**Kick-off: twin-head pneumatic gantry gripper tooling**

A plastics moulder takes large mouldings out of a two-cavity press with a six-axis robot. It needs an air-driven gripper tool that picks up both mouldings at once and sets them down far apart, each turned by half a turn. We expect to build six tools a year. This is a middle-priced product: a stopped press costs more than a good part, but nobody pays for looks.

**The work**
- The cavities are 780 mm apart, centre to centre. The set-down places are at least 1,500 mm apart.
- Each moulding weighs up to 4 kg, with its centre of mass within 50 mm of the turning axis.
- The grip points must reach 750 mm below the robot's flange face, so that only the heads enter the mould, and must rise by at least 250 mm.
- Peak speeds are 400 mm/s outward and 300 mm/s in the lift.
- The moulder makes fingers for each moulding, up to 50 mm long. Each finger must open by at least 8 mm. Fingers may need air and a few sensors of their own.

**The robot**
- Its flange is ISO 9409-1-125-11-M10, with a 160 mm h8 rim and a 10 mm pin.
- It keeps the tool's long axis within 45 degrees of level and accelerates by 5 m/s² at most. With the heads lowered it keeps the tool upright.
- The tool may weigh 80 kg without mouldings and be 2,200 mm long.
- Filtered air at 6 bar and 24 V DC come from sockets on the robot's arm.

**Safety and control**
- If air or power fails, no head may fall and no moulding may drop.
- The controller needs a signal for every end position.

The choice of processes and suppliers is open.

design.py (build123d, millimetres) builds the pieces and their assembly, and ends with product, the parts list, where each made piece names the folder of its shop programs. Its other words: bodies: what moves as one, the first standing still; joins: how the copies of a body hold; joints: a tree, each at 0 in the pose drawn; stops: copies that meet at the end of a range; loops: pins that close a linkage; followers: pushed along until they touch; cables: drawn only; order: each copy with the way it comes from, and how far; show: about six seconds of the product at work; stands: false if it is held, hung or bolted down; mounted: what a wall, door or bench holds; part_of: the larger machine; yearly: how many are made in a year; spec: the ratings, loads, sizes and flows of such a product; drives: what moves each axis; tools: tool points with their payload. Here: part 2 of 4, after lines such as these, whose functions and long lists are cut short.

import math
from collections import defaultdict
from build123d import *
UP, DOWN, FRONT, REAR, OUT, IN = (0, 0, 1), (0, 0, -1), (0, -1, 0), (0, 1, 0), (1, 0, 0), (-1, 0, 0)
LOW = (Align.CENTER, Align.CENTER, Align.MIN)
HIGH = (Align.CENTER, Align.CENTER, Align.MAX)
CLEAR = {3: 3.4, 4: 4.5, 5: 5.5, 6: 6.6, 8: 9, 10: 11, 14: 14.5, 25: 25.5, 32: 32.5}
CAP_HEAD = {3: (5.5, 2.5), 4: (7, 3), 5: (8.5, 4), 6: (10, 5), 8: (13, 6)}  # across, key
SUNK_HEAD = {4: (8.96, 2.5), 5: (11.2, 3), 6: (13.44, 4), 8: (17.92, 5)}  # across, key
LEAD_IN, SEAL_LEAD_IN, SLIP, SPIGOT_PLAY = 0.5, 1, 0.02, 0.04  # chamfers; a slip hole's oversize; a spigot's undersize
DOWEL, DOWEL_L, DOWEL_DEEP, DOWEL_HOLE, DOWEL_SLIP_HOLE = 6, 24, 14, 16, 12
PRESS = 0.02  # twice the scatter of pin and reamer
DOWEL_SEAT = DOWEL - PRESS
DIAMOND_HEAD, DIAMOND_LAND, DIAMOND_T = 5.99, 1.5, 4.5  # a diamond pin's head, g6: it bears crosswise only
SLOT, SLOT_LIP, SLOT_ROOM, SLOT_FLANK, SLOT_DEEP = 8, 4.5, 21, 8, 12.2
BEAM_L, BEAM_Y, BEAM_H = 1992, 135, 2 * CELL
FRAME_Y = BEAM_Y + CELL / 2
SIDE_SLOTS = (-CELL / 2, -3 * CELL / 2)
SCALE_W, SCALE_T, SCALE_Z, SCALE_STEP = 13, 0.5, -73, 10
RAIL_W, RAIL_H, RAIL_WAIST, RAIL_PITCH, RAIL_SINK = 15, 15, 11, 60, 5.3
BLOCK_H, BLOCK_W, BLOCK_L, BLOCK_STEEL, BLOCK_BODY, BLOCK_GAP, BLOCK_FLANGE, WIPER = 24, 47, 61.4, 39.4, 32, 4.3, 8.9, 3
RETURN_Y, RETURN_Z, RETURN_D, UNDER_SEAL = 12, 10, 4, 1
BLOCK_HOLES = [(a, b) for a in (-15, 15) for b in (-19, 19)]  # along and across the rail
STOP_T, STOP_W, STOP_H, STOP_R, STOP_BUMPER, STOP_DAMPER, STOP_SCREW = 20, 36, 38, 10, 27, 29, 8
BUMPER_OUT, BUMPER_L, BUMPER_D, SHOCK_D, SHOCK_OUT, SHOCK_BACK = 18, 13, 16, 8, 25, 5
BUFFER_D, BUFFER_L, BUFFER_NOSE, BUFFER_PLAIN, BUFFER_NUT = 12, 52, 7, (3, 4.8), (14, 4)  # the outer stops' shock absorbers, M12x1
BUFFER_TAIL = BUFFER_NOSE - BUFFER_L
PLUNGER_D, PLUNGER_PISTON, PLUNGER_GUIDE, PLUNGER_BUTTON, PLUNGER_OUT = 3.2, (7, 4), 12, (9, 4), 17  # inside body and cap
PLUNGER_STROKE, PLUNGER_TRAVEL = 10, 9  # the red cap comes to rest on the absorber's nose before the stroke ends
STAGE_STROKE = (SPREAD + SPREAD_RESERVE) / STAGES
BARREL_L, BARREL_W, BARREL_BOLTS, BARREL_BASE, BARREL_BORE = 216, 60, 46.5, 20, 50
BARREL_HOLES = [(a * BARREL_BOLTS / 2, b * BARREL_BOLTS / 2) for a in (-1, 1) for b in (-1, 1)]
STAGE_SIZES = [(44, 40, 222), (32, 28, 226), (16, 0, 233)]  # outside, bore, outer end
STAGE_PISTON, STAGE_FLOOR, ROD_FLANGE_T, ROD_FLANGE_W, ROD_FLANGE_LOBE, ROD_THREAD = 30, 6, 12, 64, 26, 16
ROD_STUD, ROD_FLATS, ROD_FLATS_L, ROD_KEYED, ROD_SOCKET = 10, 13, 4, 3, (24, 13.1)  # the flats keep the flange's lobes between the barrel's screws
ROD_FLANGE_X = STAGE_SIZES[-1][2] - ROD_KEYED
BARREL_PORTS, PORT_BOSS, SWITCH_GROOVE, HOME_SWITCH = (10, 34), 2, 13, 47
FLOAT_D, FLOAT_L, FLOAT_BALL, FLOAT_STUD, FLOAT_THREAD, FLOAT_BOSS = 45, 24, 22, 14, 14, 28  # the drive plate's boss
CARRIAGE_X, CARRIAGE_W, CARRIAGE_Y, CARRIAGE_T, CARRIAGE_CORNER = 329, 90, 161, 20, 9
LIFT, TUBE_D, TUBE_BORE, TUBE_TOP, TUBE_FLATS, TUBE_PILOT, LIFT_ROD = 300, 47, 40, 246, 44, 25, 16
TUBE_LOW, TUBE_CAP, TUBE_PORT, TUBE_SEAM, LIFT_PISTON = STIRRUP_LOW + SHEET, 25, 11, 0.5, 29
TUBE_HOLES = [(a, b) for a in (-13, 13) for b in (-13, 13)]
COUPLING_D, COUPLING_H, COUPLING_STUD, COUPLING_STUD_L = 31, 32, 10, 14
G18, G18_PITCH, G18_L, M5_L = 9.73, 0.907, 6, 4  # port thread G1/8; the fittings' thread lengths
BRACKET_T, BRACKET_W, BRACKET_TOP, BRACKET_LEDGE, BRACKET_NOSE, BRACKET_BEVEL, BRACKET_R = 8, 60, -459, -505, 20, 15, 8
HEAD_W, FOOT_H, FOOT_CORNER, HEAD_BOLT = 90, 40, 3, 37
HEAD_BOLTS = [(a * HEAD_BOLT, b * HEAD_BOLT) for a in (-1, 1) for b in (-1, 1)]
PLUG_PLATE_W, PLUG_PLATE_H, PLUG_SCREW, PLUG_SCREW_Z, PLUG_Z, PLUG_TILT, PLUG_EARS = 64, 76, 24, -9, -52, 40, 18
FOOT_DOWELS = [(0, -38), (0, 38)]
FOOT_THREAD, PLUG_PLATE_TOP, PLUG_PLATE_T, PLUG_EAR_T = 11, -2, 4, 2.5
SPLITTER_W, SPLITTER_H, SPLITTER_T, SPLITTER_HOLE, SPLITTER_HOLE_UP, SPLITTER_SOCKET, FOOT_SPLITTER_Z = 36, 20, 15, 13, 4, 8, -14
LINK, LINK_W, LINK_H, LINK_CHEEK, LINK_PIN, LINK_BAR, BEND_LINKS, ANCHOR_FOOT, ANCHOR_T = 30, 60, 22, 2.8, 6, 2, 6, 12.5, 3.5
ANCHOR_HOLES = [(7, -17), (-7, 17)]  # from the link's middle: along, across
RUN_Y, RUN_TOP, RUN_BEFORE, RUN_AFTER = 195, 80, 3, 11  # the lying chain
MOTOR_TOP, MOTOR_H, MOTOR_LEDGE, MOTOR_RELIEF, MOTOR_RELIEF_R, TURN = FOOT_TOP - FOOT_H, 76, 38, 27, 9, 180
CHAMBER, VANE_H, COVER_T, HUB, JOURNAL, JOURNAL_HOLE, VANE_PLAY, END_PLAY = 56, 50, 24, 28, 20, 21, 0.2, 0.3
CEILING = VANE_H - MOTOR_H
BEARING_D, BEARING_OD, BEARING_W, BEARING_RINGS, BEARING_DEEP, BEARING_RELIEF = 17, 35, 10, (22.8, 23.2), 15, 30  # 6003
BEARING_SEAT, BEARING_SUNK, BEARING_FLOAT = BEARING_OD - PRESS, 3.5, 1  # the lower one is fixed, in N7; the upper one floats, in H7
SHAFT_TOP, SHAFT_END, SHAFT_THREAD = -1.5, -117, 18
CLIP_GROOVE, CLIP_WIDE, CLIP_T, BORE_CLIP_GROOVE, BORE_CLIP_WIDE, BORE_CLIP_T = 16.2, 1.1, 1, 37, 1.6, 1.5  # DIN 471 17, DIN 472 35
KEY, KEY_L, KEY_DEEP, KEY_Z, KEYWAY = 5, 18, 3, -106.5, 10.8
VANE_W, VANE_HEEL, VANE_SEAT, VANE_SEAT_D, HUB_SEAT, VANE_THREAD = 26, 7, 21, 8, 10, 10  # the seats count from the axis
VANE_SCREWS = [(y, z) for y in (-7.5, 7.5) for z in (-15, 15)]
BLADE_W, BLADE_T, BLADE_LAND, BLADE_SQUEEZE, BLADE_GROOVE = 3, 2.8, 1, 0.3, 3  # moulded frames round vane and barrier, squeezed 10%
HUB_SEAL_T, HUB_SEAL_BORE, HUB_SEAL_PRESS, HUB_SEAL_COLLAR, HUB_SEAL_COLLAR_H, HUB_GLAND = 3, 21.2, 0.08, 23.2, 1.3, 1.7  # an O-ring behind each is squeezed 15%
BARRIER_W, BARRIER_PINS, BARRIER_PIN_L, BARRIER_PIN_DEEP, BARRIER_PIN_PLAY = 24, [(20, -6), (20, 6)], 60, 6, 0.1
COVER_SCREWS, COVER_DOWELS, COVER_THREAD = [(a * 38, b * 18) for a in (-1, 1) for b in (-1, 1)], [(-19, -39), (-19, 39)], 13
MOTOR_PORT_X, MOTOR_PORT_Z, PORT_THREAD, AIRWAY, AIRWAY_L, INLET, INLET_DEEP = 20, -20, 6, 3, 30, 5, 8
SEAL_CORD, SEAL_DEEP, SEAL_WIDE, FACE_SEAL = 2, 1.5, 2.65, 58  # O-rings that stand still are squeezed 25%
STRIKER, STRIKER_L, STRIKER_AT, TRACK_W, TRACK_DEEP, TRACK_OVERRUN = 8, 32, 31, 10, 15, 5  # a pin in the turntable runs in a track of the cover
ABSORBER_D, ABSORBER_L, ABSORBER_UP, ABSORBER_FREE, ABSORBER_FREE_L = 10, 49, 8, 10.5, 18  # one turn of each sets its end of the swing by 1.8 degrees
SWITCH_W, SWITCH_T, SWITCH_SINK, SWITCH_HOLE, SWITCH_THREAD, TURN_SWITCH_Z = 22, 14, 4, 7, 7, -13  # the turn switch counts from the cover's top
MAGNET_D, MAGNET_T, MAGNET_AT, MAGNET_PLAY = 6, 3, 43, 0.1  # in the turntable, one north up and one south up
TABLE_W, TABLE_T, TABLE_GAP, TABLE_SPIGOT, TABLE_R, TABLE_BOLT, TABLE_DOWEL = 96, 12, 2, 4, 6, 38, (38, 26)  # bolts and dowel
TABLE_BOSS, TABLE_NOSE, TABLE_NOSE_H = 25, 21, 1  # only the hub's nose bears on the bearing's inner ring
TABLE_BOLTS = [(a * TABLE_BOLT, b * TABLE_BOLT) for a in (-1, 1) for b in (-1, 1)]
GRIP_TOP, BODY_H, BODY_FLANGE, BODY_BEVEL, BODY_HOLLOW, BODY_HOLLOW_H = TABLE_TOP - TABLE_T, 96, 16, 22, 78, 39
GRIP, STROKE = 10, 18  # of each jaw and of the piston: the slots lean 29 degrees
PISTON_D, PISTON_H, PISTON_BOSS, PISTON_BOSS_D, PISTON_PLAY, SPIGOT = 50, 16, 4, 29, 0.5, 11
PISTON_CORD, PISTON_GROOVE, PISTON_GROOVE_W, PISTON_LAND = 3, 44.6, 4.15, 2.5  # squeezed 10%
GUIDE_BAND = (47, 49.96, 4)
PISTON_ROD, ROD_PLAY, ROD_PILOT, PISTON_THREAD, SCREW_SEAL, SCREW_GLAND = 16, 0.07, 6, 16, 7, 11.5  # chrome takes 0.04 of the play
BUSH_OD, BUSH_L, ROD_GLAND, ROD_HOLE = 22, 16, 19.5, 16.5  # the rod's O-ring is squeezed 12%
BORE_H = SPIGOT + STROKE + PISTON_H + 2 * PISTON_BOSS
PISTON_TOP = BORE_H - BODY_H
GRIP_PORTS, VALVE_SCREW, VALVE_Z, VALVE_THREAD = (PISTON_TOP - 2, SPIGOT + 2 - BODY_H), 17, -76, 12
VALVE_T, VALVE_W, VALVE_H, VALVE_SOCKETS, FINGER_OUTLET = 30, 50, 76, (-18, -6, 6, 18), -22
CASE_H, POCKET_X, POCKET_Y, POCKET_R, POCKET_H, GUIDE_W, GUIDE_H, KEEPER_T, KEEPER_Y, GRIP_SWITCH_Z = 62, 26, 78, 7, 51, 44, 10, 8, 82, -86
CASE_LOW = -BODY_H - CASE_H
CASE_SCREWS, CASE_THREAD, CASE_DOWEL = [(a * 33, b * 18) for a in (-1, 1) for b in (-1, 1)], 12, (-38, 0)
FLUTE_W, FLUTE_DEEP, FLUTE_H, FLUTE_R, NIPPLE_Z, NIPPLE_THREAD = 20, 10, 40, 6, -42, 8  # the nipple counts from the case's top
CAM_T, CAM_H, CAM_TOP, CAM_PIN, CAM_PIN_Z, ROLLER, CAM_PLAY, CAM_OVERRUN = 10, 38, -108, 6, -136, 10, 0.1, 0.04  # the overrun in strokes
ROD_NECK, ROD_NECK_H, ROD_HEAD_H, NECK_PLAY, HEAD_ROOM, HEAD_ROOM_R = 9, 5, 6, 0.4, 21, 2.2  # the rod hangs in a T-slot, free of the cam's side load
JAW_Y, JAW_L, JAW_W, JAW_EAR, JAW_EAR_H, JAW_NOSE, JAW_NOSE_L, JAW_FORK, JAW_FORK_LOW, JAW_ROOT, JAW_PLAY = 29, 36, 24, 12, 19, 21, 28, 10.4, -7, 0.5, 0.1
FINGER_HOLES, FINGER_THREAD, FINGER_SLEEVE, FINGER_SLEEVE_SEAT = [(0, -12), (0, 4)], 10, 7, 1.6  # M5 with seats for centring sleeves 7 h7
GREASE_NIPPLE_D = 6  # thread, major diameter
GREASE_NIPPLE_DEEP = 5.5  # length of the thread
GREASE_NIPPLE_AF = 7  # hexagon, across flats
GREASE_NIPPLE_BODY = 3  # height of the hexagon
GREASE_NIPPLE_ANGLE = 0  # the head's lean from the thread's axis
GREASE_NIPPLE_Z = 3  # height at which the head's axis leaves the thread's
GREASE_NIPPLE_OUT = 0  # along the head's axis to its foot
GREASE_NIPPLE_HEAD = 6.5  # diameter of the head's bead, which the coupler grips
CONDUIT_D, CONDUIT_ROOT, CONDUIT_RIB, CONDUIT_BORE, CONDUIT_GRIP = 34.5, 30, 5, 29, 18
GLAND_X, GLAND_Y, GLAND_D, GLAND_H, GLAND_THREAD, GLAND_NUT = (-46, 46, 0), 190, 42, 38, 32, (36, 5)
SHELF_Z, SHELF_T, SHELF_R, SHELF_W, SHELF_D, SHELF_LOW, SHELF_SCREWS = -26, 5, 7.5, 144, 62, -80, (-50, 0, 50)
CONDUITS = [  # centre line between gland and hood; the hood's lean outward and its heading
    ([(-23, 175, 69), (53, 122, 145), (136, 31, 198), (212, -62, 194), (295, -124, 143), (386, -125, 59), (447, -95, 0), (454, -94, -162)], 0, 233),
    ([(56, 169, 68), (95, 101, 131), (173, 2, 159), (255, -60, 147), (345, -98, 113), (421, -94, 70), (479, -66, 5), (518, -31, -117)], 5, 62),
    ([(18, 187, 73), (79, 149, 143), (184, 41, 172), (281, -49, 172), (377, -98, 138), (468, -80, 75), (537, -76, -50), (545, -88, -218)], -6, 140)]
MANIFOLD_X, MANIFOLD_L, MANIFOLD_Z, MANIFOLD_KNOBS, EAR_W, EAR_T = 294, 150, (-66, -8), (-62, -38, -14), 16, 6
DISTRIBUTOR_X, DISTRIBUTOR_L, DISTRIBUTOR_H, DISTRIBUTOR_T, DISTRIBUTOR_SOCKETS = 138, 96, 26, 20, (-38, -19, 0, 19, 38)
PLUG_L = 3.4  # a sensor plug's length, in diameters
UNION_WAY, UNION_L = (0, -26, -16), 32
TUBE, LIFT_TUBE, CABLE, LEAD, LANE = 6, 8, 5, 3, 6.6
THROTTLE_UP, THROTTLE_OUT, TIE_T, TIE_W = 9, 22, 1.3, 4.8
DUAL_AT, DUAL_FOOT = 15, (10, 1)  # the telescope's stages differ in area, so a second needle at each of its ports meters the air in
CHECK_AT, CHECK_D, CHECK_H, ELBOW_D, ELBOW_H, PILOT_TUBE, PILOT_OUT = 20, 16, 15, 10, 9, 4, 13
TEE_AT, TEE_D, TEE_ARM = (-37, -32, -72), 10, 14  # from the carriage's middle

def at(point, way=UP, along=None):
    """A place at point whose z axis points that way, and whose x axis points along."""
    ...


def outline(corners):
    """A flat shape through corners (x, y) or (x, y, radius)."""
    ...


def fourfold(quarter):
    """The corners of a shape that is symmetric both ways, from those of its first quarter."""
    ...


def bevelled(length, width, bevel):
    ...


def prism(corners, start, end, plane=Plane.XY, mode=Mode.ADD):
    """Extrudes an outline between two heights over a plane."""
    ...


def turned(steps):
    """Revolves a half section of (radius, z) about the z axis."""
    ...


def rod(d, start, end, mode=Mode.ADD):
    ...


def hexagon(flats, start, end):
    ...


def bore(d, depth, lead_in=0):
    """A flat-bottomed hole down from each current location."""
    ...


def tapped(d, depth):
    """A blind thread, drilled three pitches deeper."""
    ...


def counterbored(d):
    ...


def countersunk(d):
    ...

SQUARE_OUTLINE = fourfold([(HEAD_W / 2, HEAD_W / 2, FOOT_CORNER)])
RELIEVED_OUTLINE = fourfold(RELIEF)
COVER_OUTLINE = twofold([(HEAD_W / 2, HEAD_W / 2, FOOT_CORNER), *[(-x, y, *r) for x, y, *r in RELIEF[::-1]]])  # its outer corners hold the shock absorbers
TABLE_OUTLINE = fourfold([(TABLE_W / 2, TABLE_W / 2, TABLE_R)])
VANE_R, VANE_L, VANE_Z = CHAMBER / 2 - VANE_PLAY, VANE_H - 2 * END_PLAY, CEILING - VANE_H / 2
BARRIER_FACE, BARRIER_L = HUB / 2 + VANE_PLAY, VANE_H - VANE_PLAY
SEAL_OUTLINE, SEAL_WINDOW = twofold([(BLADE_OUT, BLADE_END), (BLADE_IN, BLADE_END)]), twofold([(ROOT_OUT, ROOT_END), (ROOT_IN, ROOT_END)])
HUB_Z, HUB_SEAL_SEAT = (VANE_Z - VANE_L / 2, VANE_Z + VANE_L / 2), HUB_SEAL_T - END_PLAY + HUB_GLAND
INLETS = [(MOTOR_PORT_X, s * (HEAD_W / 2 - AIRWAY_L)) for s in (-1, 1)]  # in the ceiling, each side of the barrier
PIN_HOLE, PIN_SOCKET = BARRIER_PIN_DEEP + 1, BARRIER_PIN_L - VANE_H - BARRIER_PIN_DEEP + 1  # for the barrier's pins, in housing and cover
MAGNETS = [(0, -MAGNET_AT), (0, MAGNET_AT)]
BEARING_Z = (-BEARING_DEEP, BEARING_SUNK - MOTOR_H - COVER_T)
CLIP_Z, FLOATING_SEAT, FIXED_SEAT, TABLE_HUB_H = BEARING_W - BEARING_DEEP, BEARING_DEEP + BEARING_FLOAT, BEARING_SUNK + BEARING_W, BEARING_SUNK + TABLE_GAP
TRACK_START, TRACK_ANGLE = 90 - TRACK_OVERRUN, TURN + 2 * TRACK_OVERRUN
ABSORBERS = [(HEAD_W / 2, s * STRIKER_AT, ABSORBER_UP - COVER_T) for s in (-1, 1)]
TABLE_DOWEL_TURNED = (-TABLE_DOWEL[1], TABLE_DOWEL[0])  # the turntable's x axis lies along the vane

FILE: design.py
def face_groove():
    """The groove for an O-ring 58 x 2 in the face z = 0."""
    with BuildSketch() as ring:
        Circle(FACE_SEAL / 2 + SEAL_WIDE)
        Circle(FACE_SEAL / 2, mode=Mode.SUBTRACT)
    return ring.sketch


def make_motor_housing():
    with BuildPart() as housing:
        prism(SQUARE_OUTLINE, -MOTOR_LEDGE, 0)
        prism(RELIEVED_OUTLINE, -MOTOR_H, -MOTOR_LEDGE)
        bore(BEARING_OD, FLOATING_SEAT, LEAD_IN)
        Hole(JOURNAL_HOLE / 2)
        with Locations(*HEAD_BOLTS):
            Hole(CLEAR[6] / 2)
        with Locations(*FOOT_DOWELS, *[at((x, y, -MOTOR_H), DOWN) for x, y in COVER_DOWELS]):
            bore(DOWEL_SEAT, DOWEL_HOLE)
        with Locations(at((0, 0, -MOTOR_H), DOWN)):
            bore(CHAMBER, VANE_H)  # its edge stays sharp: a chamfer would lead air past the seals
            bore(HUB, VANE_H + HUB_SEAL_SEAT)
        with Locations(*[at((x, y, -MOTOR_H), DOWN) for x, y in COVER_SCREWS]):
            tapped(5, COVER_THREAD)
        with Locations(*[at((x, y, CEILING), DOWN) for x, y in BARRIER_PINS]):
            bore(DOWEL_SEAT, PIN_HOLE)
        with Locations(*[at((x, y, CEILING), DOWN) for x, y in INLETS]):
            bore(INLET, INLET_DEEP)
        with Locations(*[at((MOTOR_PORT_X, s * HEAD_W / 2, MOTOR_PORT_Z), (0, s, 0)) for s in (-1, 1)]):
            tapped(5, PORT_THREAD)
            bore(AIRWAY, AIRWAY_L)
    return housing.part


def make_motor_cover():
    """Its flat top is the chamber's floor."""
    with BuildPart() as cover:
        prism(COVER_OUTLINE, -COVER_T, 0)
        extrude(face_groove(), amount=-SEAL_DEEP, mode=Mode.SUBTRACT)
        Hole(JOURNAL_HOLE / 2)
        bore(HUB, HUB_SEAL_SEAT)
        with Locations(at((0, 0, -COVER_T), DOWN)):
            bore(BEARING_SEAT, FIXED_SEAT, LEAD_IN)
            bore(BEARING_RELIEF, FIXED_SEAT + 1)
        rod(BORE_CLIP_GROOVE, BEARING_SUNK - COVER_T - BORE_CLIP_T, BEARING_SUNK - COVER_T - BORE_CLIP_T + BORE_CLIP_WIDE, Mode.SUBTRACT)
        with BuildSketch(Plane.XY.offset(-COVER_T)):
            with BuildLine(mode=Mode.PRIVATE) as track:
                CenterArc((0, 0), STRIKER_AT, TRACK_START, TRACK_ANGLE)
            SlotArc(track.edge(), TRACK_W)
        extrude(amount=TRACK_DEEP, dir=UP, mode=Mode.SUBTRACT)
        with Locations(*[at(spot, OUT) for spot in ABSORBERS]):
            bore(ABSORBER_D, HEAD_W / 2)
            bore(ABSORBER_FREE, ABSORBER_FREE_L)
        with Locations(*[at((x, y, -COVER_T), DOWN) for x, y in COVER_SCREWS]):
            counterbored(5)
        with Locations(*COVER_DOWELS):
            bore(DOWEL + SLIP, DOWEL_SLIP_HOLE)
        with Locations(*BARRIER_PINS):
            bore(DOWEL + BARRIER_PIN_PLAY, PIN_SOCKET)
        with Locations(*[at((HEAD_W / 2, y, TURN_SWITCH_Z), OUT) for y in (-SWITCH_HOLE, SWITCH_HOLE)]):
            tapped(3, SWITCH_THREAD)
    return cover.part


def keyseat():
    with BuildSketch(Plane.YZ) as seat:
        with Locations((0, KEY_Z)):
            SlotOverall(KEY_L, KEY, rotation=90)
    return seat.sketch


def make_rotor():
    with BuildPart() as rotor:
        rod(BEARING_D, SHAFT_END, SHAFT_TOP)
        chamfer(rotor.edges().filter_by(GeomType.CIRCLE), LEAD_IN)
        rod(JOURNAL, BEARING_Z[1] + BEARING_W, BEARING_Z[0])
        rod(HUB, *HUB_Z)
        rod(HUB, CLIP_Z, CLIP_Z + CLIP_WIDE, Mode.SUBTRACT)
        rod(CLIP_GROOVE, CLIP_Z, CLIP_Z + CLIP_WIDE)
        with Locations(*[at((HUB_SEAT, y, VANE_Z + z), OUT) for y, z in VANE_SCREWS]):
            rod(CLEAR[4], 0, HUB / 2, Mode.SUBTRACT)
            tapped(4, VANE_THREAD)
        extrude(Pos(BEARING_D / 2 - KEY_DEEP, 0, 0) * keyseat(), amount=KEY, dir=OUT, mode=Mode.SUBTRACT)
        with Locations(at((0, 0, SHAFT_END), DOWN)):
            tapped(8, SHAFT_THREAD)
    return rotor.part


def blade_section(start, width):
    """The section of vane or barrier, between the hub and the chamber's wall."""
    with BuildSketch() as section:
        with Locations((start, 0)):
            Rectangle(CHAMBER, width, align=(Align.MIN, Align.CENTER))
        Circle(VANE_R, mode=Mode.INTERSECT)
        Circle(HUB / 2, mode=Mode.SUBTRACT)
    return section.sketch


def blade(start, width, length):
    """Vane or barrier, with the groove for its seal all round."""
    with BuildPart() as body:
        extrude(blade_section(start, width), amount=length / 2, both=True)
        with BuildSketch(Plane.XZ):
            Rectangle(CHAMBER, VANE_H, align=(Align.MIN, Align.CENTER))
            add(outline(SEAL_WINDOW), mode=Mode.SUBTRACT)
        extrude(amount=BLADE_GROOVE / 2, both=True, mode=Mode.SUBTRACT)
    return body.part


def make_vane():
    """Sits on the rotor's hub like a saddle."""
    with BuildPart() as vane:
        add(blade(VANE_HEEL, VANE_W, VANE_L))
        with Locations(*[at((VANE_SEAT, y, z), OUT) for y, z in VANE_SCREWS]):
            rod(VANE_SEAT_D, 0, VANE_R, Mode.SUBTRACT)
            Hole(CLEAR[4] / 2)
    return vane.part


def make_barrier():
    """Parts the two chambers; the vane stops 1.2 short of it."""
    with BuildPart() as barrier:
        add(blade(BARRIER_FACE, BARRIER_W, BARRIER_L))
        with Locations(*BARRIER_PINS):
            Hole((DOWEL + SLIP) / 2)
    return barrier.part


def make_vane_seal():
    """A closed frame with a narrow land, whose square corners fill those of the chamber; the barrier has the same."""
    with BuildPart() as seal:
        prism(SEAL_OUTLINE, -BLADE_T / 2, BLADE_T / 2)
        prism(SEAL_WINDOW, -BLADE_T / 2, BLADE_T / 2, mode=Mode.SUBTRACT)
        chamfer([edge for face in seal.faces().filter_by(Axis.Z) for edge in face.edges()], (BLADE_T - BLADE_LAND) / 2)
    return seal.part


def make_hub_seal():
    """Stands still in the end wall; the O-ring round its collar presses its face on the hub's end."""
    with BuildPart() as seal:
        rod(HUB + HUB_SEAL_PRESS, 0, HUB_SEAL_T)
        chamfer(seal.edges().group_by(Axis.Z)[-1], END_PLAY)
        rod(HUB_SEAL_COLLAR, HUB_SEAL_T, HUB_SEAL_T + HUB_SEAL_COLLAR_H)
        Hole(HUB_SEAL_BORE / 2)
    return seal.part


def make_turntable():
    with BuildPart() as table:
        prism(TABLE_OUTLINE, -TABLE_T, 0)
        rod(TABLE_BOSS, 0, TABLE_HUB_H - TABLE_NOSE_H)
        rod(TABLE_NOSE, 0, TABLE_HUB_H)
        rod(BODY_HOLLOW - SPIGOT_PLAY, -TABLE_T - TABLE_SPIGOT, -TABLE_T)
        Hole((BEARING_D + SLIP) / 2)
        Box(KEYWAY, KEY, 3 * TABLE_T, align=(Align.MIN, Align.CENTER, Align.CENTER), mode=Mode.SUBTRACT)
        for d, spots in ((6, TABLE_BOLTS), (DOWEL_SEAT, [TABLE_DOWEL_TURNED]), (STRIKER - PRESS, [(STRIKER_AT, 0)])):
            with Locations(*spots):
                Hole(d / 2)
        with Locations(*MAGNETS):
            bore(MAGNET_D + MAGNET_PLAY, MAGNET_T)
    return table.part


# Gripper

OCTAGON_OUTLINE = bevelled(HEAD_W, HEAD_W, BODY_BEVEL)
POCKET_OUTLINE = fourfold([(POCKET_X / 2, POCKET_Y / 2, POCKET_R)])
KEEPER_WINDOW = fourfold([(POCKET_X / 2, KEEPER_Y / 2, 4)])
FLUTE_OUTLINE = [(x - HEAD_W / 2, y, r) for x, y, r in fourfold([(FLUTE_DEEP, FLUTE_W / 2, FLUTE_R)])]
NIPPLE_AT, NIPPLE_WAY, GREASE_WAY = ((HEAD_W - BODY_BEVEL) / 2, (HEAD_W - BODY_BEVEL) / 2, NIPPLE_Z), (1, 1, 0), 32
CAM_W = POCKET_Y - CAM_PLAY  # its ends slide on the pocket's end walls
CAM_OUTLINE = [(CAM_W / 2, -CAM_H, 2), (CAM_W / 2, 0, 2), (-CAM_W / 2, 0, 2), (-CAM_W / 2, -CAM_H, 2)]
CAM_SLOTS = [[(s * (JAW_Y - run * GRIP), CAM_PIN_Z - CAM_TOP + run * STROKE) for run in (-CAM_OVERRUN, 1 + CAM_OVERRUN)] for s in (-1, 1)]
HEAD_ROOM_OUTLINE = [(s * HEAD_ROOM / 2, y, HEAD_ROOM_R) for s in (-1, 1) for y in (-ROD_NECK_H + CAM_PLAY, -ROD_NECK_H - ROD_HEAD_H)[::s]]
JAW_SLIDE_W, JAW_SLIDE_H, JAW_PIN_Z = GUIDE_W - JAW_PLAY, GUIDE_H - JAW_PLAY, CAM_PIN_Z - CASE_LOW
JAW_NOSE_OUTLINE = [(s * JAW_W / 2, y - JAW_L / 2) for s in (-1, 1) for y in (0, JAW_NOSE_L)[::s]]
PISTON_FACE = PISTON_TOP - PISTON_BOSS
PISTON_LOW = PISTON_FACE - PISTON_H - PISTON_BOSS
PISTON_SEAL_Z, GUIDE_BAND_Z = PISTON_FACE - PISTON_H + PISTON_LAND + PISTON_GROOVE_W / 2, PISTON_FACE - PISTON_LAND - PISTON_GROOVE_W / 2
PISTON_GROOVES = [(PISTON_SEAL_Z, PISTON_GROOVE), (GUIDE_BAND_Z, GUIDE_BAND[0])]  # middle, root
ROD_TOP, ROD_LOW, ROD_TAPER = PISTON_LOW + ROD_PILOT, CAM_TOP - ROD_NECK_H - ROD_HEAD_H, 2.5
NECK_Z = (CAM_TOP - ROD_NECK_H, CAM_TOP + NECK_PLAY)

def make_gripper_body():
    with BuildPart() as body:
        prism(SQUARE_OUTLINE, -BODY_FLANGE, 0)
        prism(OCTAGON_OUTLINE, -BODY_H, -BODY_FLANGE)
        bore(BODY_HOLLOW, BODY_HOLLOW_H, LEAD_IN)
        with Locations(*TABLE_BOLTS):
            Hole(CLEAR[6] / 2)
        with Locations(TABLE_DOWEL, at((*CASE_DOWEL, -BODY_H), DOWN)):
            bore(DOWEL + SLIP, DOWEL_SLIP_HOLE + 1)
        with Locations(at((0, 0, -BODY_H), DOWN)):
            bore(PISTON_D, BORE_H, SEAL_LEAD_IN)
        with Locations(*[at((x, y, -BODY_H), DOWN) for x, y in CASE_SCREWS]):
            tapped(5, CASE_THREAD)
        with Locations(*[at((HEAD_W / 2, 0, z), OUT) for z in GRIP_PORTS]):
            bore(AIRWAY, (HEAD_W - PISTON_D) / 2 + 2)
        with Locations(*[at((HEAD_W / 2, y, VALVE_Z), OUT) for y in (-VALVE_SCREW, VALVE_SCREW)]):
            tapped(4, VALVE_THREAD)
        with Locations(*[at((-HEAD_W / 2, y, GRIP_SWITCH_Z), IN) for y in (-SWITCH_HOLE, SWITCH_HOLE)]):
            tapped(3, SWITCH_THREAD)
    return body.part


def make_piston():
    """Runs on its guide band, clear of the bore."""
    with BuildPart() as piston:
        rod(PISTON_BOSS_D, PISTON_LOW, PISTON_TOP)
        rod(PISTON_D - PISTON_PLAY, PISTON_FACE - PISTON_H, PISTON_FACE)
        for z, root in PISTON_GROOVES:
            rod(PISTON_D, z - PISTON_GROOVE_W / 2, z + PISTON_GROOVE_W / 2, Mode.SUBTRACT)
            rod(root, z - PISTON_GROOVE_W / 2, z + PISTON_GROOVE_W / 2)
        with Locations((0, 0, PISTON_TOP)):
            counterbored(6)
        with Locations(at((0, 0, PISTON_LOW), DOWN)):
            bore(PISTON_ROD, ROD_PILOT, LEAD_IN)
            bore(SCREW_GLAND, ROD_PILOT + SEAL_DEEP)
    return piston.part


def make_piston_rod():
    """Its taper leads it up through the seal; the flats of its neck keep it from turning in the cam."""
    r = (PISTON_ROD - ROD_PLAY) / 2
    with BuildPart() as piston_rod:
        turned([(0, ROD_LOW), (r - LEAD_IN, ROD_LOW), (r, ROD_LOW + LEAD_IN), (r, ROD_TOP - ROD_TAPER), (r - SEAL_LEAD_IN, ROD_TOP), (0, ROD_TOP)])
        with Locations(*[at((0, s * ROD_NECK / 2, sum(NECK_Z) / 2), (0, s, 0), OUT) for s in (-1, 1)]):
            Box(PISTON_ROD, NECK_Z[1] - NECK_Z[0], r, align=LOW, mode=Mode.SUBTRACT)
        with Locations((0, 0, ROD_TOP)):
            tapped(6, PISTON_THREAD)
    return piston_rod.part


def make_jaw_case():
    with BuildPart() as case:
        prism(OCTAGON_OUTLINE, -CASE_H, 0)
        rod(PISTON_D - SPIGOT_PLAY, 0, SPIGOT)
        extrude(face_groove(), amount=-SEAL_DEEP, mode=Mode.SUBTRACT)
        Hole(ROD_HOLE / 2)
        with Locations((0, 0, SPIGOT)):
            bore(BUSH_OD - PRESS, BUSH_L, LEAD_IN)
            bore(ROD_GLAND, BUSH_L + SEAL_WIDE)
        prism(POCKET_OUTLINE, -CASE_H, POCKET_H - CASE_H, mode=Mode.SUBTRACT)
        prism(FLUTE_OUTLINE, -CASE_H, FLUTE_H - CASE_H, mode=Mode.SUBTRACT)
        with Locations((0, 0, -CASE_H)):
            Box(GUIDE_W, HEAD_W, GUIDE_H, align=LOW, mode=Mode.SUBTRACT)
        with Locations(*CASE_SCREWS):
            Hole(CLEAR[5] / 2)
        with Locations(CASE_DOWEL):
            bore(DOWEL_SEAT, DOWEL_HOLE)
        with Locations(at(NIPPLE_AT, NIPPLE_WAY)):
            tapped(6, NIPPLE_THREAD)
            bore(AIRWAY, GREASE_WAY)
    return case.part


def make_keeper():
    with BuildPart() as keeper:
        prism(OCTAGON_OUTLINE, -KEEPER_T, 0)
        for opening in (KEEPER_WINDOW, FLUTE_OUTLINE):
            prism(opening, -KEEPER_T, 0, mode=Mode.SUBTRACT)
        with Locations(*CASE_SCREWS):
            Hole(CLEAR[5] / 2)
    return keeper.part


def cam_slots():
    with BuildSketch() as slots:
        for outer, inner in CAM_SLOTS:
            SlotCenterPoint(((outer[0] + inner[0]) / 2, (outer[1] + inner[1]) / 2), inner, ROLLER + CAM_PLAY)
    return slots.sketch


def make_cam():
    with BuildPart() as cam:
        prism(CAM_OUTLINE, -CAM_T / 2, CAM_T / 2)
        extrude(cam_slots(), amount=CAM_T, both=True, mode=Mode.SUBTRACT)
        prism(HEAD_ROOM_OUTLINE, -CAM_T / 2, CAM_T / 2, mode=Mode.SUBTRACT)
        Box(ROD_NECK + NECK_PLAY, 2 * ROD_NECK_H, CAM_T, mode=Mode.SUBTRACT)
    return cam.part


def make_jaw():
    """The y axis points away from the other jaw."""
    with BuildPart() as jaw:
        Box(JAW_SLIDE_W, JAW_L, JAW_SLIDE_H, align=LOW)
        Box(JAW_W, JAW_EAR, JAW_SLIDE_H + JAW_EAR_H, align=LOW)
        prism(JAW_NOSE_OUTLINE, -JAW_NOSE, 0)
        with Locations((0, 0, JAW_FORK_LOW)):
            Box(JAW_FORK, JAW_L, POCKET_H, align=LOW, mode=Mode.SUBTRACT)
        fillet([edge for edge in jaw.edges() if edge.is_interior], JAW_ROOT)
        with Locations(at((0, 0, JAW_PIN_Z), OUT)):
            Hole(DOWEL_SEAT / 2)
        with Locations(*[at((x, y, -JAW_NOSE), DOWN) for x, y in FINGER_HOLES]):
            tapped(5, FINGER_THREAD)  # for the fingers of the job in hand
            bore(FINGER_SLEEVE, FINGER_SLEEVE_SEAT)
    return jaw.part


# Bought: fasteners, bearings and seals

def key_socket(flats, top, depth):
    with BuildSketch() as socket:
        RegularPolygon(flats / 2, 6, major_radius=False)
    extrude(socket.sketch.moved(Pos(0, 0, top)), amount=-depth, mode=Mode.SUBTRACT)


def make_screw(name):
    """A screw by its standard and size, such as ISO4762 M5x20."""
    standard, size = name.split()
    d, length = map(int, size[1:].split("x"))
    tip = [(0, -length), (d / 2 - 0.6, -length), (d / 2, 0.6 - length)]
    with BuildPart() as screw:
        if standard == "ISO4762":
            across, key = CAP_HEAD[d]
            turned([*tip, (d / 2, 0), (across / 2, 0), (across / 2, 0.9 * d), (across / 2 - 0.1 * d, d), (0, d)])
            key_socket(key, d, 0.55 * d)
        elif standard == "ISO10642":
            across, key = SUNK_HEAD[d]
            turned([*tip, (d / 2, (d - across) / 2), (across / 2, 0), (0, 0)])
            key_socket(key, 0, 0.45 * d)
        elif standard == "ISO7380":
            turned([*tip, (d / 2, 0), (0.875 * d, 0), (0.875 * d, 0.1 * d), (0.7 * d, 0.35 * d), (0.42 * d, 0.55 * d), (0, 0.55 * d)])
            key_socket(SUNK_HEAD[d][1], 0.55 * d, 0.35 * d)
        else:
            turned([*tip, (d / 2, 0), (0, 0)])
            key_socket(d / 2, 0, 0.6 * d)
    return screw.part


def make_nut(d, flats, height):
    with BuildPart() as nut:
        hexagon(flats, 0, height)
        Hole(d / 2)
    return nut.part


def make_ring(inside, outside, height):
    with BuildPart() as ring:
        rod(outside, 0, height)
        Hole(inside / 2)
    return ring.part


def make_pin(d, length):
    with BuildPart() as pin:
        rod(d, 0, length)
        chamfer(pin.edges().filter_by(GeomType.CIRCLE), d / 10)
    return pin.part


def make_diamond_pin():
    with BuildPart() as pin:
        rod(DIAMOND_HEAD, DOWEL_DEEP, DOWEL_L)
        chamfer(pin.edges().group_by(Axis.Z)[-1], LEAD_IN)
        prism(fourfold([(DOWEL / 2, DIAMOND_LAND / 2), (DIAMOND_LAND / 2, DIAMOND_T / 2)]), DOWEL_DEEP, DOWEL_L, mode=Mode.INTERSECT)
        rod(DOWEL, 0, DOWEL_DEEP)
        chamfer(pin.edges().group_by(Axis.Z)[0], LEAD_IN)
    return pin.part


def make_nylon_nut(d, flats, height, overall):
    with BuildPart() as nut:
        hexagon(flats, 0, height)
        turned([(0, height), (0.47 * flats, height), (0.4 * flats, overall), (0, overall)])
        Hole(d / 2)
    return nut.part


def make_magnet():
    with BuildPart() as magnet:
        rod(MAGNET_D, 0, MAGNET_T)
        chamfer(magnet.edges().filter_by(GeomType.CIRCLE), 0.2)
    return magnet.part


def make_slot_nut(d):
    with BuildPart() as nut:
        half = [(4.35, -6.4), (6.75, -4), (6.75, 0), (3.9, 0), (3.9, 1.2)]
        prism([*half, *[(-y, z) for y, z in half[::-1]]], -8, 14, Plane.YZ)
        with Locations((11.6, 0, SLOT_LIP - SLOT_DEEP)):
            Cylinder(1.75, 2, align=LOW)  # the sprung ball
        Hole(d / 2)
    return nut.part


def make_circlip():
    with BuildPart() as clip:
        with BuildSketch():
            with Locations((0, 0.5)):
                Circle(CLIP_GROOVE / 2 + 1.8)
            with Locations((0, -CLIP_GROOVE / 2 - 1)):
                RectangleRounded(10, 5.5, 1.5)
            Circle(CLIP_GROOVE / 2, mode=Mode.SUBTRACT)
            Rectangle(3.3, CLIP_GROOVE, align=(Align.CENTER, Align.MAX), mode=Mode.SUBTRACT)
        extrude(amount=CLIP_T)
        with Locations(*[(x, -CLIP_GROOVE / 2 - 1.5) for x in (-3.3, 3.3)]):
            Hole(0.85)
    return clip.part


def make_bore_circlip():
    outer = BORE_CLIP_GROOVE / 2
    with BuildPart() as clip:
        with BuildSketch():
            Circle(outer)
            with Locations((0, -0.7)):
                Circle(outer - 2.7, mode=Mode.SUBTRACT)
            with Locations((0, -outer)):
                Rectangle(17, 10.8)  # the lugs
            Circle(outer, mode=Mode.INTERSECT)
            Rectangle(6.8, 2 * outer, align=(Align.CENTER, Align.MAX), mode=Mode.SUBTRACT)
        extrude(amount=BORE_CLIP_T)
        with Locations(*[(x, 3.8 - outer) for x in (-5.9, 5.9)]):
            Hole(1.25)
    return clip.part


def make_grease_nipple_nipple():
    lean = math.radians(GREASE_NIPPLE_ANGLE)
    along = (math.sin(lean), 0, math.cos(lean))
    with BuildPart() as nipple:
        Cylinder(GREASE_NIPPLE_D / 2, GREASE_NIPPLE_DEEP, align=(Align.CENTER, Align.CENTER, Align.MAX))
        chamfer(nipple.edges().group_by(Axis.Z)[0], 0.6)
        with BuildSketch():
            RegularPolygon(GREASE_NIPPLE_AF / 2, 6, major_radius=False, rotation=30)  # a flat faces +x
        extrude(amount=GREASE_NIPPLE_BODY)
        with BuildSketch(Plane(origin=(0, 0, GREASE_NIPPLE_Z), x_dir=(along[2], 0, -along[0]), z_dir=(0, -1, 0))):  # half the head
            f = GREASE_NIPPLE_OUT
            Polygon((0, 0), (3, 0), (3, f), (2.45, f + 1.4), (2.45, f + 2.8), (GREASE_NIPPLE_HEAD / 2, f + 3.8), (GREASE_NIPPLE_HEAD / 2, f + 4.9), (1.6, f + 7.5), (0, f + 7.5), align=None)
        revolve(axis=Axis((0, 0, GREASE_NIPPLE_Z), along))
        with Locations(Plane(origin=(0, 0, GREASE_NIPPLE_Z), x_dir=(along[2], 0, -along[0]), z_dir=along).offset(GREASE_NIPPLE_OUT + 7.5)):
            Cylinder(1, 1, mode=Mode.SUBTRACT)
            with Locations((0, 0, -0.9)):
                Sphere(0.9)  # the ball that closes it
        with Locations((0, 0, -GREASE_NIPPLE_DEEP)):
            Cylinder(1.25, GREASE_NIPPLE_DEEP + GREASE_NIPPLE_Z, align=(Align.CENTER, Align.CENTER, Align.MIN), mode=Mode.SUBTRACT)
    return nipple.part


def make_key():
    with BuildPart() as key:
        with BuildSketch():
            SlotOverall(KEY_L, KEY)
        extrude(amount=KEY)
    return key.part


def make_o_ring(inside, cord):
    with BuildPart() as ring:
        Torus((inside + cord) / 2, cord / 2)
    return ring.part


# Bought: guides and stops

def rail_section(play=0):
    w, n, h = RAIL_W / 2 + play, RAIL_WAIST / 2 + play, RAIL_H + play
    half = [(w, 0), (w, 4), (n, 6), (n, 10), (w, 12), (w, h - 1), (w - 1, h)]
    return [*half, *[(-y, z) for y, z in half[::-1]]]


def rail_holes(length, end):
    return [end + k * RAIL_PITCH for k in range(int((length - end - STOP_T) // RAIL_PITCH) + 1)]


def make_rail(length, end):
    with BuildPart() as rail:
        prism(rail_section(), 0, length, Plane.YZ)
        with Locations(*[(x, 0, RAIL_H) for x in rail_holes(length, end)]):
            CounterBoreHole(CLEAR[4] / 2, 3.75, RAIL_SINK)
    return rail.part


def block_slice(start, end, shrink):
    prism([(y * (BLOCK_BODY / 2 - shrink), z) for y, z in ((1, BLOCK_GAP), (1, BLOCK_H - 1 - shrink), (-1, BLOCK_H - 1 - shrink), (-1, BLOCK_GAP))], start, end, Plane.YZ)
    prism(rail_section(0.1), start, end, Plane.YZ, Mode.SUBTRACT)


def return_tubes(mode):
    with Locations(*[at((0, y, RETURN_Z), OUT) for y in (-RETURN_Y, RETURN_Y)]):
        Cylinder(RETURN_D / 2, BLOCK_STEEL, mode=mode)


def make_block():
    with BuildPart() as block:
        with Locations((0, 0, BLOCK_H)):
            Box(BLOCK_STEEL, BLOCK_W, BLOCK_FLANGE, align=HIGH)
        block_slice(-BLOCK_STEEL / 2, BLOCK_STEEL / 2, 0)
        return_tubes(Mode.SUBTRACT)
        with Locations(*[(a, b, BLOCK_H) for a, b in BLOCK_HOLES]):
            bore(5, BLOCK_FLANGE)
    return block.part


def make_ball_return():
    """Both end caps of a block and the tubes that join them."""
    with BuildPart() as caps:
        block_slice(BLOCK_STEEL / 2, BLOCK_L / 2 - WIPER, 0.2)
        mirror(about=Plane.YZ)
        return_tubes(Mode.ADD)
    return caps.part


def make_wiper():
    """Both end wipers of a block and the seals along its underside."""
    with BuildPart() as wiper:
        block_slice(BLOCK_L / 2 - WIPER, BLOCK_L / 2, 0.5)
        mirror(about=Plane.YZ)
        with Locations(*[(0, y, BLOCK_GAP) for y in (-RETURN_Y, RETURN_Y)]):
            Box(BLOCK_L, RETURN_D, UNDER_SEAL, align=HIGH)
    return wiper.part


def make_bumper_stud():
    with BuildPart() as stud:
        rod(6, -STOP_T - 8, BUMPER_OUT - BUMPER_L + 2)
        rod(10, BUMPER_OUT - BUMPER_L + 2, BUMPER_OUT - BUMPER_L + 5)
    return stud.part


def make_bumper():
    with BuildPart() as bumper:
        base = BUMPER_OUT - BUMPER_L
        turned([(0, base + 5), (5, base + 5), (5, base + 2), (3, base + 2), (3, base), (BUMPER_D / 2, base), (BUMPER_D / 2 - 1.5, BUMPER_OUT, 1), (0, BUMPER_OUT)])
    return bumper.part


def make_spread_absorber():
    (across, height), gland = PLUNGER_PISTON, BUFFER_NOSE - PLUNGER_GUIDE
    with BuildPart() as absorber:
        rod(BUFFER_D - 1.5, BUFFER_TAIL, BUFFER_NOSE)
        rod(BUFFER_D, BUFFER_TAIL + BUFFER_PLAIN[1], BUFFER_NOSE - BUFFER_PLAIN[0])
        rod(across + 0.2, gland - height - PLUNGER_STROKE, gland, Mode.SUBTRACT)
        rod(PLUNGER_D + 0.2, gland, BUFFER_NOSE, Mode.SUBTRACT)
    return absorber.part


def make_spread_plunger():
    gland, top = BUFFER_NOSE - PLUNGER_GUIDE, BUFFER_NOSE + PLUNGER_OUT
    with BuildPart() as plunger:
        rod(PLUNGER_PISTON[0], gland - PLUNGER_PISTON[1], gland)
        rod(PLUNGER_D, gland, top)
        rod(PLUNGER_BUTTON[0], top - PLUNGER_BUTTON[1], top)
    return plunger.part


def make_spread_bumper():
    """The urethane cap on a plunger's button."""
    base, tip = BUFFER_NOSE + PLUNGER_TRAVEL, BUMPER_OUT + PLUNGER_TRAVEL
    with BuildPart() as bumper:
        turned([(0, base), (BUMPER_D / 2, base), (BUMPER_D / 2 - 1.5, tip, 1), (0, tip)])
        add(make_spread_plunger(), mode=Mode.SUBTRACT)
    return bumper.part


def make_shock_absorber():
    """At the end of the lift cylinder's stroke it has 1 of its 6 left."""
    with BuildPart() as shock:
        rod(SHOCK_D, -STOP_T - SHOCK_BACK, SHOCK_OUT - 11)
        rod(3, 0, SHOCK_OUT)
        rod(6.5, SHOCK_OUT - 7, SHOCK_OUT)
        key_socket(4, -STOP_T - SHOCK_BACK + 3, 3)
    return shock.part


def make_turn_absorber():
    """Its nose is the fixed stop."""
    with BuildPart() as absorber:
        turned([(0, 0), (ABSORBER_D / 2 - 1, 0), (ABSORBER_D / 2 - 1, 4), (ABSORBER_D / 2, 5), (ABSORBER_D / 2, ABSORBER_L), (0, ABSORBER_L)])
        key_socket(4, ABSORBER_L, 3)
    return absorber.part


# Bought: cylinders and couplings

def make_barrel():
    with BuildPart() as barrel:
        w = BARREL_W / 2
        face = [(w, -w, 5.5), (w, -17), (w - 3, -15.5), (w - 3, -SWITCH_GROOVE), (w - 5.5, -SWITCH_GROOVE), (w - 5.5, 4 - SWITCH_GROOVE), (w - 3, 4 - SWITCH_GROOVE), (w - 3, 15.5), (w, 17)]
        prism([(x * c - y * s, x * s + y * c, *r) for c, s in ((1, 0), (0, 1), (-1, 0), (0, -1)) for x, y, *r in face], 0, BARREL_L)
        rod(BARREL_BORE, BARREL_BASE, BARREL_BASE + STAGE_PISTON + STAGE_STROKE, Mode.SUBTRACT)
        rod(STAGE_SIZES[0][0] + 0.2, BARREL_BASE, BARREL_L, Mode.SUBTRACT)
        with Locations(*[(x, y, BARREL_L) for x, y in BARREL_HOLES]):
            bore(8, 16)
        for z in BARREL_PORTS:
            with Locations(at((0, -w - PORT_BOSS, z), FRONT)):
                Cylinder(8, PORT_BOSS + 4, align=HIGH)
                bore(G18, G18_L + 0.5)
    return barrel.part


def make_stage(k):
    """Stage k of the telescope; the last is the rod."""
    outside, inside, end = STAGE_SIZES[k]
    start, piston = BARREL_BASE + k * STAGE_FLOOR, STAGE_SIZES[k - 1][1] if k else BARREL_BORE
    with BuildPart() as stage:
        rod(piston - 0.2, start, start + STAGE_PISTON)
        rod(outside, start, end)
        if inside:
            rod(inside, start + STAGE_FLOOR, start + STAGE_FLOOR + STAGE_PISTON + STAGE_STROKE, Mode.SUBTRACT)
            rod(STAGE_SIZES[k + 1][0] + 0.2, start + STAGE_FLOOR, end, Mode.SUBTRACT)
            rod(8, start, end, Mode.SUBTRACT)  # air passes on to the next stage
        else:
            with Locations(*[at((0, s * ROD_FLATS / 2, end), (0, s, 0), OUT) for s in (-1, 1)]):
                Box(outside, 2 * ROD_FLATS_L, outside, align=LOW, mode=Mode.SUBTRACT)
            with Locations((0, 0, end)):
                bore(ROD_STUD, ROD_THREAD)
    return stage.part


FLOAT_FACE = CARRIAGE_X - CARRIAGE_W / 2
FLOAT_NECK = FLOAT_FACE - ROD_FLANGE_X - ROD_FLANGE_T - FLOAT_L / 2
FLOAT_TIP = 2 - FLOAT_NECK - ROD_FLANGE_T + ROD_KEYED - ROD_THREAD


def make_float_case():
    with BuildPart() as case:
        rod(FLOAT_D, -FLOAT_L / 2, FLOAT_L / 2)
        chamfer(case.edges().filter_by(GeomType.CIRCLE), 1.5)
        rod(FLOAT_STUD, FLOAT_L / 2, FLOAT_L / 2 + FLOAT_THREAD)
        Sphere(FLOAT_BALL / 2 + 0.1, mode=Mode.SUBTRACT)
        rod(FLOAT_STUD + 2, -FLOAT_L / 2, 0, Mode.SUBTRACT)
    return case.part


def make_float_stud():
    with BuildPart() as stud:
        Sphere(FLOAT_BALL / 2)
        rod(FLOAT_STUD, -FLOAT_NECK, 0)
        rod(ROD_STUD, FLOAT_TIP, -FLOAT_NECK)
        hexagon(27, -FLOAT_NECK, -FLOAT_L / 2 - 1.5)
    return stud.part


TUBE_L = TUBE_TOP - TUBE_LOW
ROD_END = BRACKET_LEDGE + COUPLING_H - TUBE_LOW


def make_lift_tube():
    with BuildPart() as tube:
        rod(TUBE_D, 0, TUBE_L)
        chamfer(tube.edges().group_by(Axis.Z)[-1], 1)
        for z in (TUBE_CAP - TUBE_SEAM, TUBE_L - TUBE_CAP):  # where the covers meet the tube
            rod(TUBE_D, z, z + TUBE_SEAM, Mode.SUBTRACT)
            rod(TUBE_D - 2 * TUBE_SEAM, z, z + TUBE_SEAM)
        rod(TUBE_PILOT, -2, TUBE_L + 1)
        for z in (TUBE_PORT, TUBE_L - TUBE_PORT):
            with Locations(*[at((x * TUBE_FLATS / 2, y * TUBE_FLATS / 2, z), (x, y, 0)) for x, y in ((-1, 0), (0, 1), (0, -1))]):
                Box(2 * TUBE_PORT, 2 * TUBE_PORT, 3, align=LOW, mode=Mode.SUBTRACT)
            with Locations(at((-TUBE_FLATS / 2, 0, z), IN)):
                bore(G18, 7)
        with Locations(*[at((0, s * TUBE_FLATS / 2, TUBE_L - TUBE_PORT), (0, s, 0)) for s in (-1, 1)]):
            bore(8, 4, 1.5)  # trunnion seats
        rod(TUBE_BORE, TUBE_CAP, TUBE_CAP + LIFT_PISTON + LIFT, Mode.SUBTRACT)
        rod(LIFT_ROD + 0.2, -2, TUBE_CAP, Mode.SUBTRACT)
        with Locations(*[at((x, y, 0), DOWN) for x, y in TUBE_HOLES]):
            bore(6, 12)
    return tube.part


def make_lift_rod():
    with BuildPart() as piston_rod:
        rod(TUBE_BORE - 0.2, TUBE_CAP, TUBE_CAP + LIFT_PISTON)
        rod(LIFT_ROD, ROD_END + 10, TUBE_CAP)
        rod(FLOAT_STUD, ROD_END - FLOAT_THREAD, ROD_END + 10)
        hexagon(19, ROD_END, ROD_END + 7)  # lock nut
    return piston_rod.part


def make_coupling():
    with BuildPart() as coupling:
        turned([(0, -COUPLING_STUD_L), (COUPLING_STUD / 2, -COUPLING_STUD_L), (COUPLING_STUD / 2, 0), (COUPLING_D / 2, 0), (COUPLING_D / 2, 18), (COUPLING_D / 2 - 3, 22), (0, 22)])
        hexagon(22, 22, COUPLING_H)
        with Locations((0, 0, COUPLING_H)):
            bore(FLOAT_STUD, ROD_THREAD)
    return coupling.part


# Bought: air and signal fittings

def make_throttle_stem(thread, length):
    with BuildPart() as stem:
        rod(thread, -length, 0)
        rod(8, 0, 16)
        hexagon(11, 16, 20)
        turned([(0, 20), (4.5, 20), (4.5, 25), (3, 27), (0, 27)])
    return stem.part


def make_throttle_body():
    with BuildPart() as body:
        rod(14, 0, 16)
        with Locations(at((0, 0, THROTTLE_UP), OUT)):
            rod(12, 0, THROTTLE_OUT)
            rod(TUBE, 10, THROTTLE_OUT, Mode.SUBTRACT)
        Hole(4)
    return body.part


def make_dual_body():
    """The meter-out barrel on the stem, and in line with it the meter-in barrel."""
    with BuildPart() as body:
        rod(14, 0, 16)
        with Locations(at((0, 0, THROTTLE_UP), OUT)):
            rod(12, 0, DUAL_AT)
        Hole(4)
        with Locations((DUAL_AT, 0)):
            add(make_throttle_body())
            Hole(4)
    return body.part


def make_check_body():
    """The pilot check's barrel, beside the speed controller's."""
    with BuildPart() as body:
        Box(CHECK_AT, 7, CHECK_H, align=(Align.MIN, Align.CENTER, Align.MIN))
        Hole(7)
        with Locations((CHECK_AT, 0)):
            rod(CHECK_D, 0, CHECK_H)
            rod(5, CHECK_H - PORT_THREAD, CHECK_H, Mode.SUBTRACT)
    return body.part


def make_pilot_elbow():
    with BuildPart() as elbow:
        rod(ELBOW_D, 0, ELBOW_H)
        fillet(elbow.edges().group_by(Axis.Z)[-1], 1)
        rod(5, -M5_L, 0)
        with Locations(at((0, 0, ELBOW_H / 2), OUT)):
            rod(7.5, 0, PILOT_OUT)
            rod(PILOT_TUBE, 3, PILOT_OUT, Mode.SUBTRACT)
    return elbow.part


def make_tee():
    with BuildPart() as tee:
        rod(TEE_D, -TEE_ARM, TEE_ARM)
        with Locations(at((0, 0, 0), OUT)):
            rod(TEE_D - 2, 0, TEE_ARM)
            rod(PILOT_TUBE, 0, TEE_ARM, Mode.SUBTRACT)
        Hole(TUBE / 2)
    return tee.part


def make_union():
    with BuildPart() as union:
        half = [(LIFT_TUBE / 2, 0), (7, 0), (7, 1.5), (5, 1.5), (5, 3), (6.5, 3), (6.5, 11), (5.5, 12)]  # release collar and sleeve
        turned([*half, *[(r, UNION_L - z) for r, z in half[::-1]]])
    return union.part


def make_holding_valve():
    with BuildPart() as valve:
        Box(VALVE_H, VALVE_W, VALVE_T, align=LOW)
        chamfer(valve.edges().group_by(Axis.Z)[-1], 2)
        with Locations(*[(0, y, VALVE_T) for y in (-VALVE_SCREW, VALVE_SCREW)]):
            Hole(CLEAR[4] / 2)
        with Locations(*[(z - VALVE_Z, 0, 8) for z in GRIP_PORTS]):
            bore(AIRWAY, 8)
        with Locations(*[at((-VALVE_H / 2, y, VALVE_T / 2), IN) for y in VALVE_SOCKETS]):
            rod(11, 0, 5)
            rod(TUBE, -12, 5, Mode.SUBTRACT)
        with Locations(*[at((FINGER_OUTLET, s * VALVE_W / 2, VALVE_T / 2), (0, s, 0)) for s in (-1, 1)]):  # self-sealing, until the fingers' tubes are pushed in
            rod(11, 0, 5)
            rod(TUBE, -8, 5, Mode.SUBTRACT)
    return valve.part


def eared_box(length, low, high, depth, slot):
    """A box on the rear beam, z outward and y up, with an ear at each end over that slot."""
    with Locations((0, (low + high) / 2)):
        Box(length, high - low, depth, align=LOW)
    with Locations((0, slot)):
        Box(length + 2 * EAR_W, EAR_W, EAR_T, align=LOW)
        with Locations(*[(s * (length + EAR_W) / 2, 0) for s in (-1, 1)]):
            Hole(CLEAR[6] / 2)


def make_valve_terminal():
    with BuildPart() as manifold:
        eared_box(MANIFOLD_L, *MANIFOLD_Z, RUN_Y - FRAME_Y + LINK_W / 2, SIDE_SLOTS[1])
        with Locations(*[at((x, MANIFOLD_Z[1], 25), REAR) for x in MANIFOLD_KNOBS]):
            rod(18, 0, 8)
            rod(13, 8, 22)
            rod(6, 22, 28)
    return manifold.part


def make_distributor():
    with BuildPart() as distributor:
        eared_box(DISTRIBUTOR_L, SIDE_SLOTS[0] - DISTRIBUTOR_H / 2, SIDE_SLOTS[0] + DISTRIBUTOR_H / 2, DISTRIBUTOR_T, SIDE_SLOTS[0])
        with Locations(*[(x, SIDE_SLOTS[0], DISTRIBUTOR_T) for x in DISTRIBUTOR_SOCKETS]):
            bore(12, 9)
    return distributor.part

def make_plug(d):
    """A moulded sensor plug M8 or M12 with its coupling nut."""
    with BuildPart() as plug:
        r = d / 2
        turned([(0, -7), (r, -7), (r, 0), (r + 1.2, 0), (r + 1.2, d), (r, d), (r + 1, 1.3 * d), (r + 0.5, 2.4 * d), (0.6 * r, PLUG_L * d), (0, PLUG_L * d)])
    return plug.part


def make_splitter():
    with BuildPart() as splitter:
        Box(SPLITTER_W, SPLITTER_H, SPLITTER_T, align=LOW)
        fillet(splitter.edges().filter_by(Axis.Z), 2)
        with Locations(*[(x, SPLITTER_HOLE_UP) for x in (-SPLITTER_HOLE, SPLITTER_HOLE)]):
            Hole(CLEAR[3] / 2)
        with Locations(at((0, SPLITTER_H / 2, SPLITTER_T / 2), REAR)):
            bore(12, 8)
        with Locations(*[at((x, -SPLITTER_H / 2, SPLITTER_T / 2), FRONT) for x in (-SPLITTER_SOCKET, SPLITTER_SOCKET)]):
            bore(8, 8)
    return splitter.part


def make_twin_switch():
    with BuildPart() as switch:
        Box(SWITCH_W, SWITCH_W, SWITCH_T, align=LOW)
        chamfer(switch.edges().group_by(Axis.Z)[-1], 1)
        with Locations(*[(0, y, SWITCH_T) for y in (-SWITCH_HOLE, SWITCH_HOLE)]):
            CounterBoreHole(CLEAR[3] / 2, 3, SWITCH_SINK)
    return switch.part


def make_band_switch():
    with BuildPart() as switch:
        rod(TUBE_D + 1.2, -4, 4)
        with Locations((0, -TUBE_D / 2, 0)):
            Box(12, 14, 11)
            with Locations((0, -2.5, -8)):
                Box(5, 5, 28)
            with Locations(at((0, -4.5, 0), OUT)):
                rod(4, -10, 10)
        Hole(TUBE_D / 2)
    return switch.part


def make_groove_switch():
    with BuildPart() as switch:
        Box(4, 26, 4, align=LOW)
    return switch.part


def make_cable_tie(loop):
    """Round the lift cylinder, and round the splitter if that stands so far out."""
    with BuildPart() as tie:
        for grow, mode in ((TIE_T, Mode.ADD), (0, Mode.SUBTRACT)):
            with BuildSketch():
                with BuildLine() as rim:
                    CenterArc((0, 0), TUBE_D / 2 + grow, 0, 360)
                    if loop:
                        Line((-SPLITTER_HOLE - grow, -loop - grow), (SPLITTER_HOLE + grow, -loop - grow))
                make_hull(rim.edges()) if loop else make_face()
            extrude(amount=TIE_W / 2, both=True, mode=mode)
        with Locations((0, -(loop or TUBE_D / 2) - 0.6, 0)):
            Box(8, 5, 7, align=(Align.CENTER, Align.MAX, Align.CENTER))
    return tie.part


def make_bundle_tie(across):
    with BuildPart() as tie:
        Cylinder(across / 2 + TIE_T, TIE_W)
        with Locations((across / 2, 0)):
            Box(4, 5, TIE_W + 2, align=(Align.MIN, Align.CENTER, Align.CENTER))
        Hole(across / 2)
    return tie.part


def make_finger_plug():
    """A multi-pin connector of size 3A with gland and locking lever."""
    with BuildPart() as plug:
        Box(27, 60, 27, align=LOW)
        fillet(plug.edges().filter_by(Axis.Y), 3)
        Box(2 * PLUG_EARS + 8, 10, PLUG_EAR_T, align=LOW)
        with Locations(*[(x, 0) for x in (-PLUG_EARS, PLUG_EARS)]):
            Hole(CLEAR[3] / 2)
        with Locations(at((0, 30, 14), REAR)):
            Cylinder(12, 6, align=LOW)
            with Locations((0, 0, 6)):
                Cone(11, 8, 14, align=LOW)
        with Locations((0, -30, 15)):
            Box(22, 12, 22)
            with Locations((0, 6, 3)):
                Box(31, 8, 26)
    return plug.part


def make_scale():
    with BuildPart() as scale_strip:
        Box(BEAM_L / 2, SCALE_W, SCALE_T, align=(Align.MIN, Align.CENTER, Align.MIN))
        with BuildSketch(Plane.XY.offset(SCALE_T)):
            for k in range(1, int(BEAM_L / 2 / SCALE_STEP) + 1):
                with Locations((k * SCALE_STEP, 0)):
                    Rectangle(0.8, SCALE_W - (7 if k % 10 else 2))
        extrude(amount=-SCALE_T / 2, mode=Mode.SUBTRACT)
    return scale_strip.part


# Bought: drag chain and hose pack

def make_link(anchor=False):
    """Eyes at x = 0, pins at x = LINK; an anchor has a foot in place of the crossbars."""
    outer, inner = LINK_W / 2 - LINK_CHEEK, LINK_W / 2 - 2 * LINK_CHEEK - 0.2
    with BuildPart() as link:
        for s in (-1, 1):
            side = Plane.XZ if s < 0 else Plane.XZ.rotated((180, 0, 0))
            for x, start, run in ((0, outer, 18), (LINK, inner, -18)):
                with BuildSketch(side.offset(start)):
                    with Locations((x, 0)):
                        Circle(LINK_H / 2)
                    with Locations((x + run / 2, 0)):
                        Rectangle(abs(run), LINK_H)
                extrude(amount=LINK_CHEEK)
            with Locations((LINK / 2, s * outer, 0)):
                Box(6, 2, LINK_H)
            with Locations(at((LINK, s * inner, 0), (0, s, 0))):
                rod(LINK_PIN, 0, 2 * LINK_CHEEK)
        with Locations(at((0, 0, 0), REAR)):
            Hole(LINK_PIN / 2 + 0.1)
        if anchor:
            with Locations((LINK / 2, 0, -ANCHOR_FOOT)):
                Box(LINK, 2 * inner - 0.4, ANCHOR_T, align=LOW)
                Box(6, LINK_W, ANCHOR_T, align=LOW)
                with Locations(*[(a, b, ANCHOR_T) for a, b in ANCHOR_HOLES]):
                    countersunk(4)
        else:
            with Locations(*[(18.5, 0, s * (LINK_H - LINK_BAR) / 2) for s in (-1, 1)]):
                Box(13, 2 * inner, LINK_BAR)
    return link.part


def hood_place(k):
    path, lean, heading = CONDUITS[k]
    return Pos(path[-1]) * Rot(0, -lean, 0) * Rot(0, 0, heading)


def conduit_path(k):
    root, hood = Vector(GLAND_X[k], GLAND_Y, SHELF_Z + GLAND_H), hood_place(k)
    end = (hood * Pos(0, 0, -CONDUIT_GRIP)).position
    with BuildLine() as path:
        Line(root - Vector(0, 0, CONDUIT_GRIP), root)
        Spline(root, *CONDUITS[k][0], tangents=[UP, end - hood.position], tangent_scalars=[1, 1])
        Line(hood.position, end)
    return path.wire()


def make_conduit(k):
    """Corrugated conduit NW29, from its gland to its hood."""
    path = conduit_path(k)
    count = 2 * round(path.length / CONDUIT_RIB)
    planes, across = [], Vector(OUT)
    for i in range(count + 1):
        way = path % (i / count)
        across = (across - way * across.dot(way)).normalized()
        planes.append(Plane(path @ (i / count), across, way))
    outer = [Wire.make_circle((CONDUIT_ROOT if i % 2 else CONDUIT_D) / 2, plane) for i, plane in enumerate(planes)]
    inner = [Wire.make_circle(CONDUIT_BORE / 2, plane) for plane in [*planes[:-2:4], planes[-1]]]
    skins = [face for rings in (outer, inner) for face in Shell.make_loft(rings, ruled=True).faces()]
    with BuildPart() as conduit:
        add(Solid(Shell(skins + [Face(outer[i], [inner[i]]) for i in (0, -1)])), clean=False)
    return conduit.part
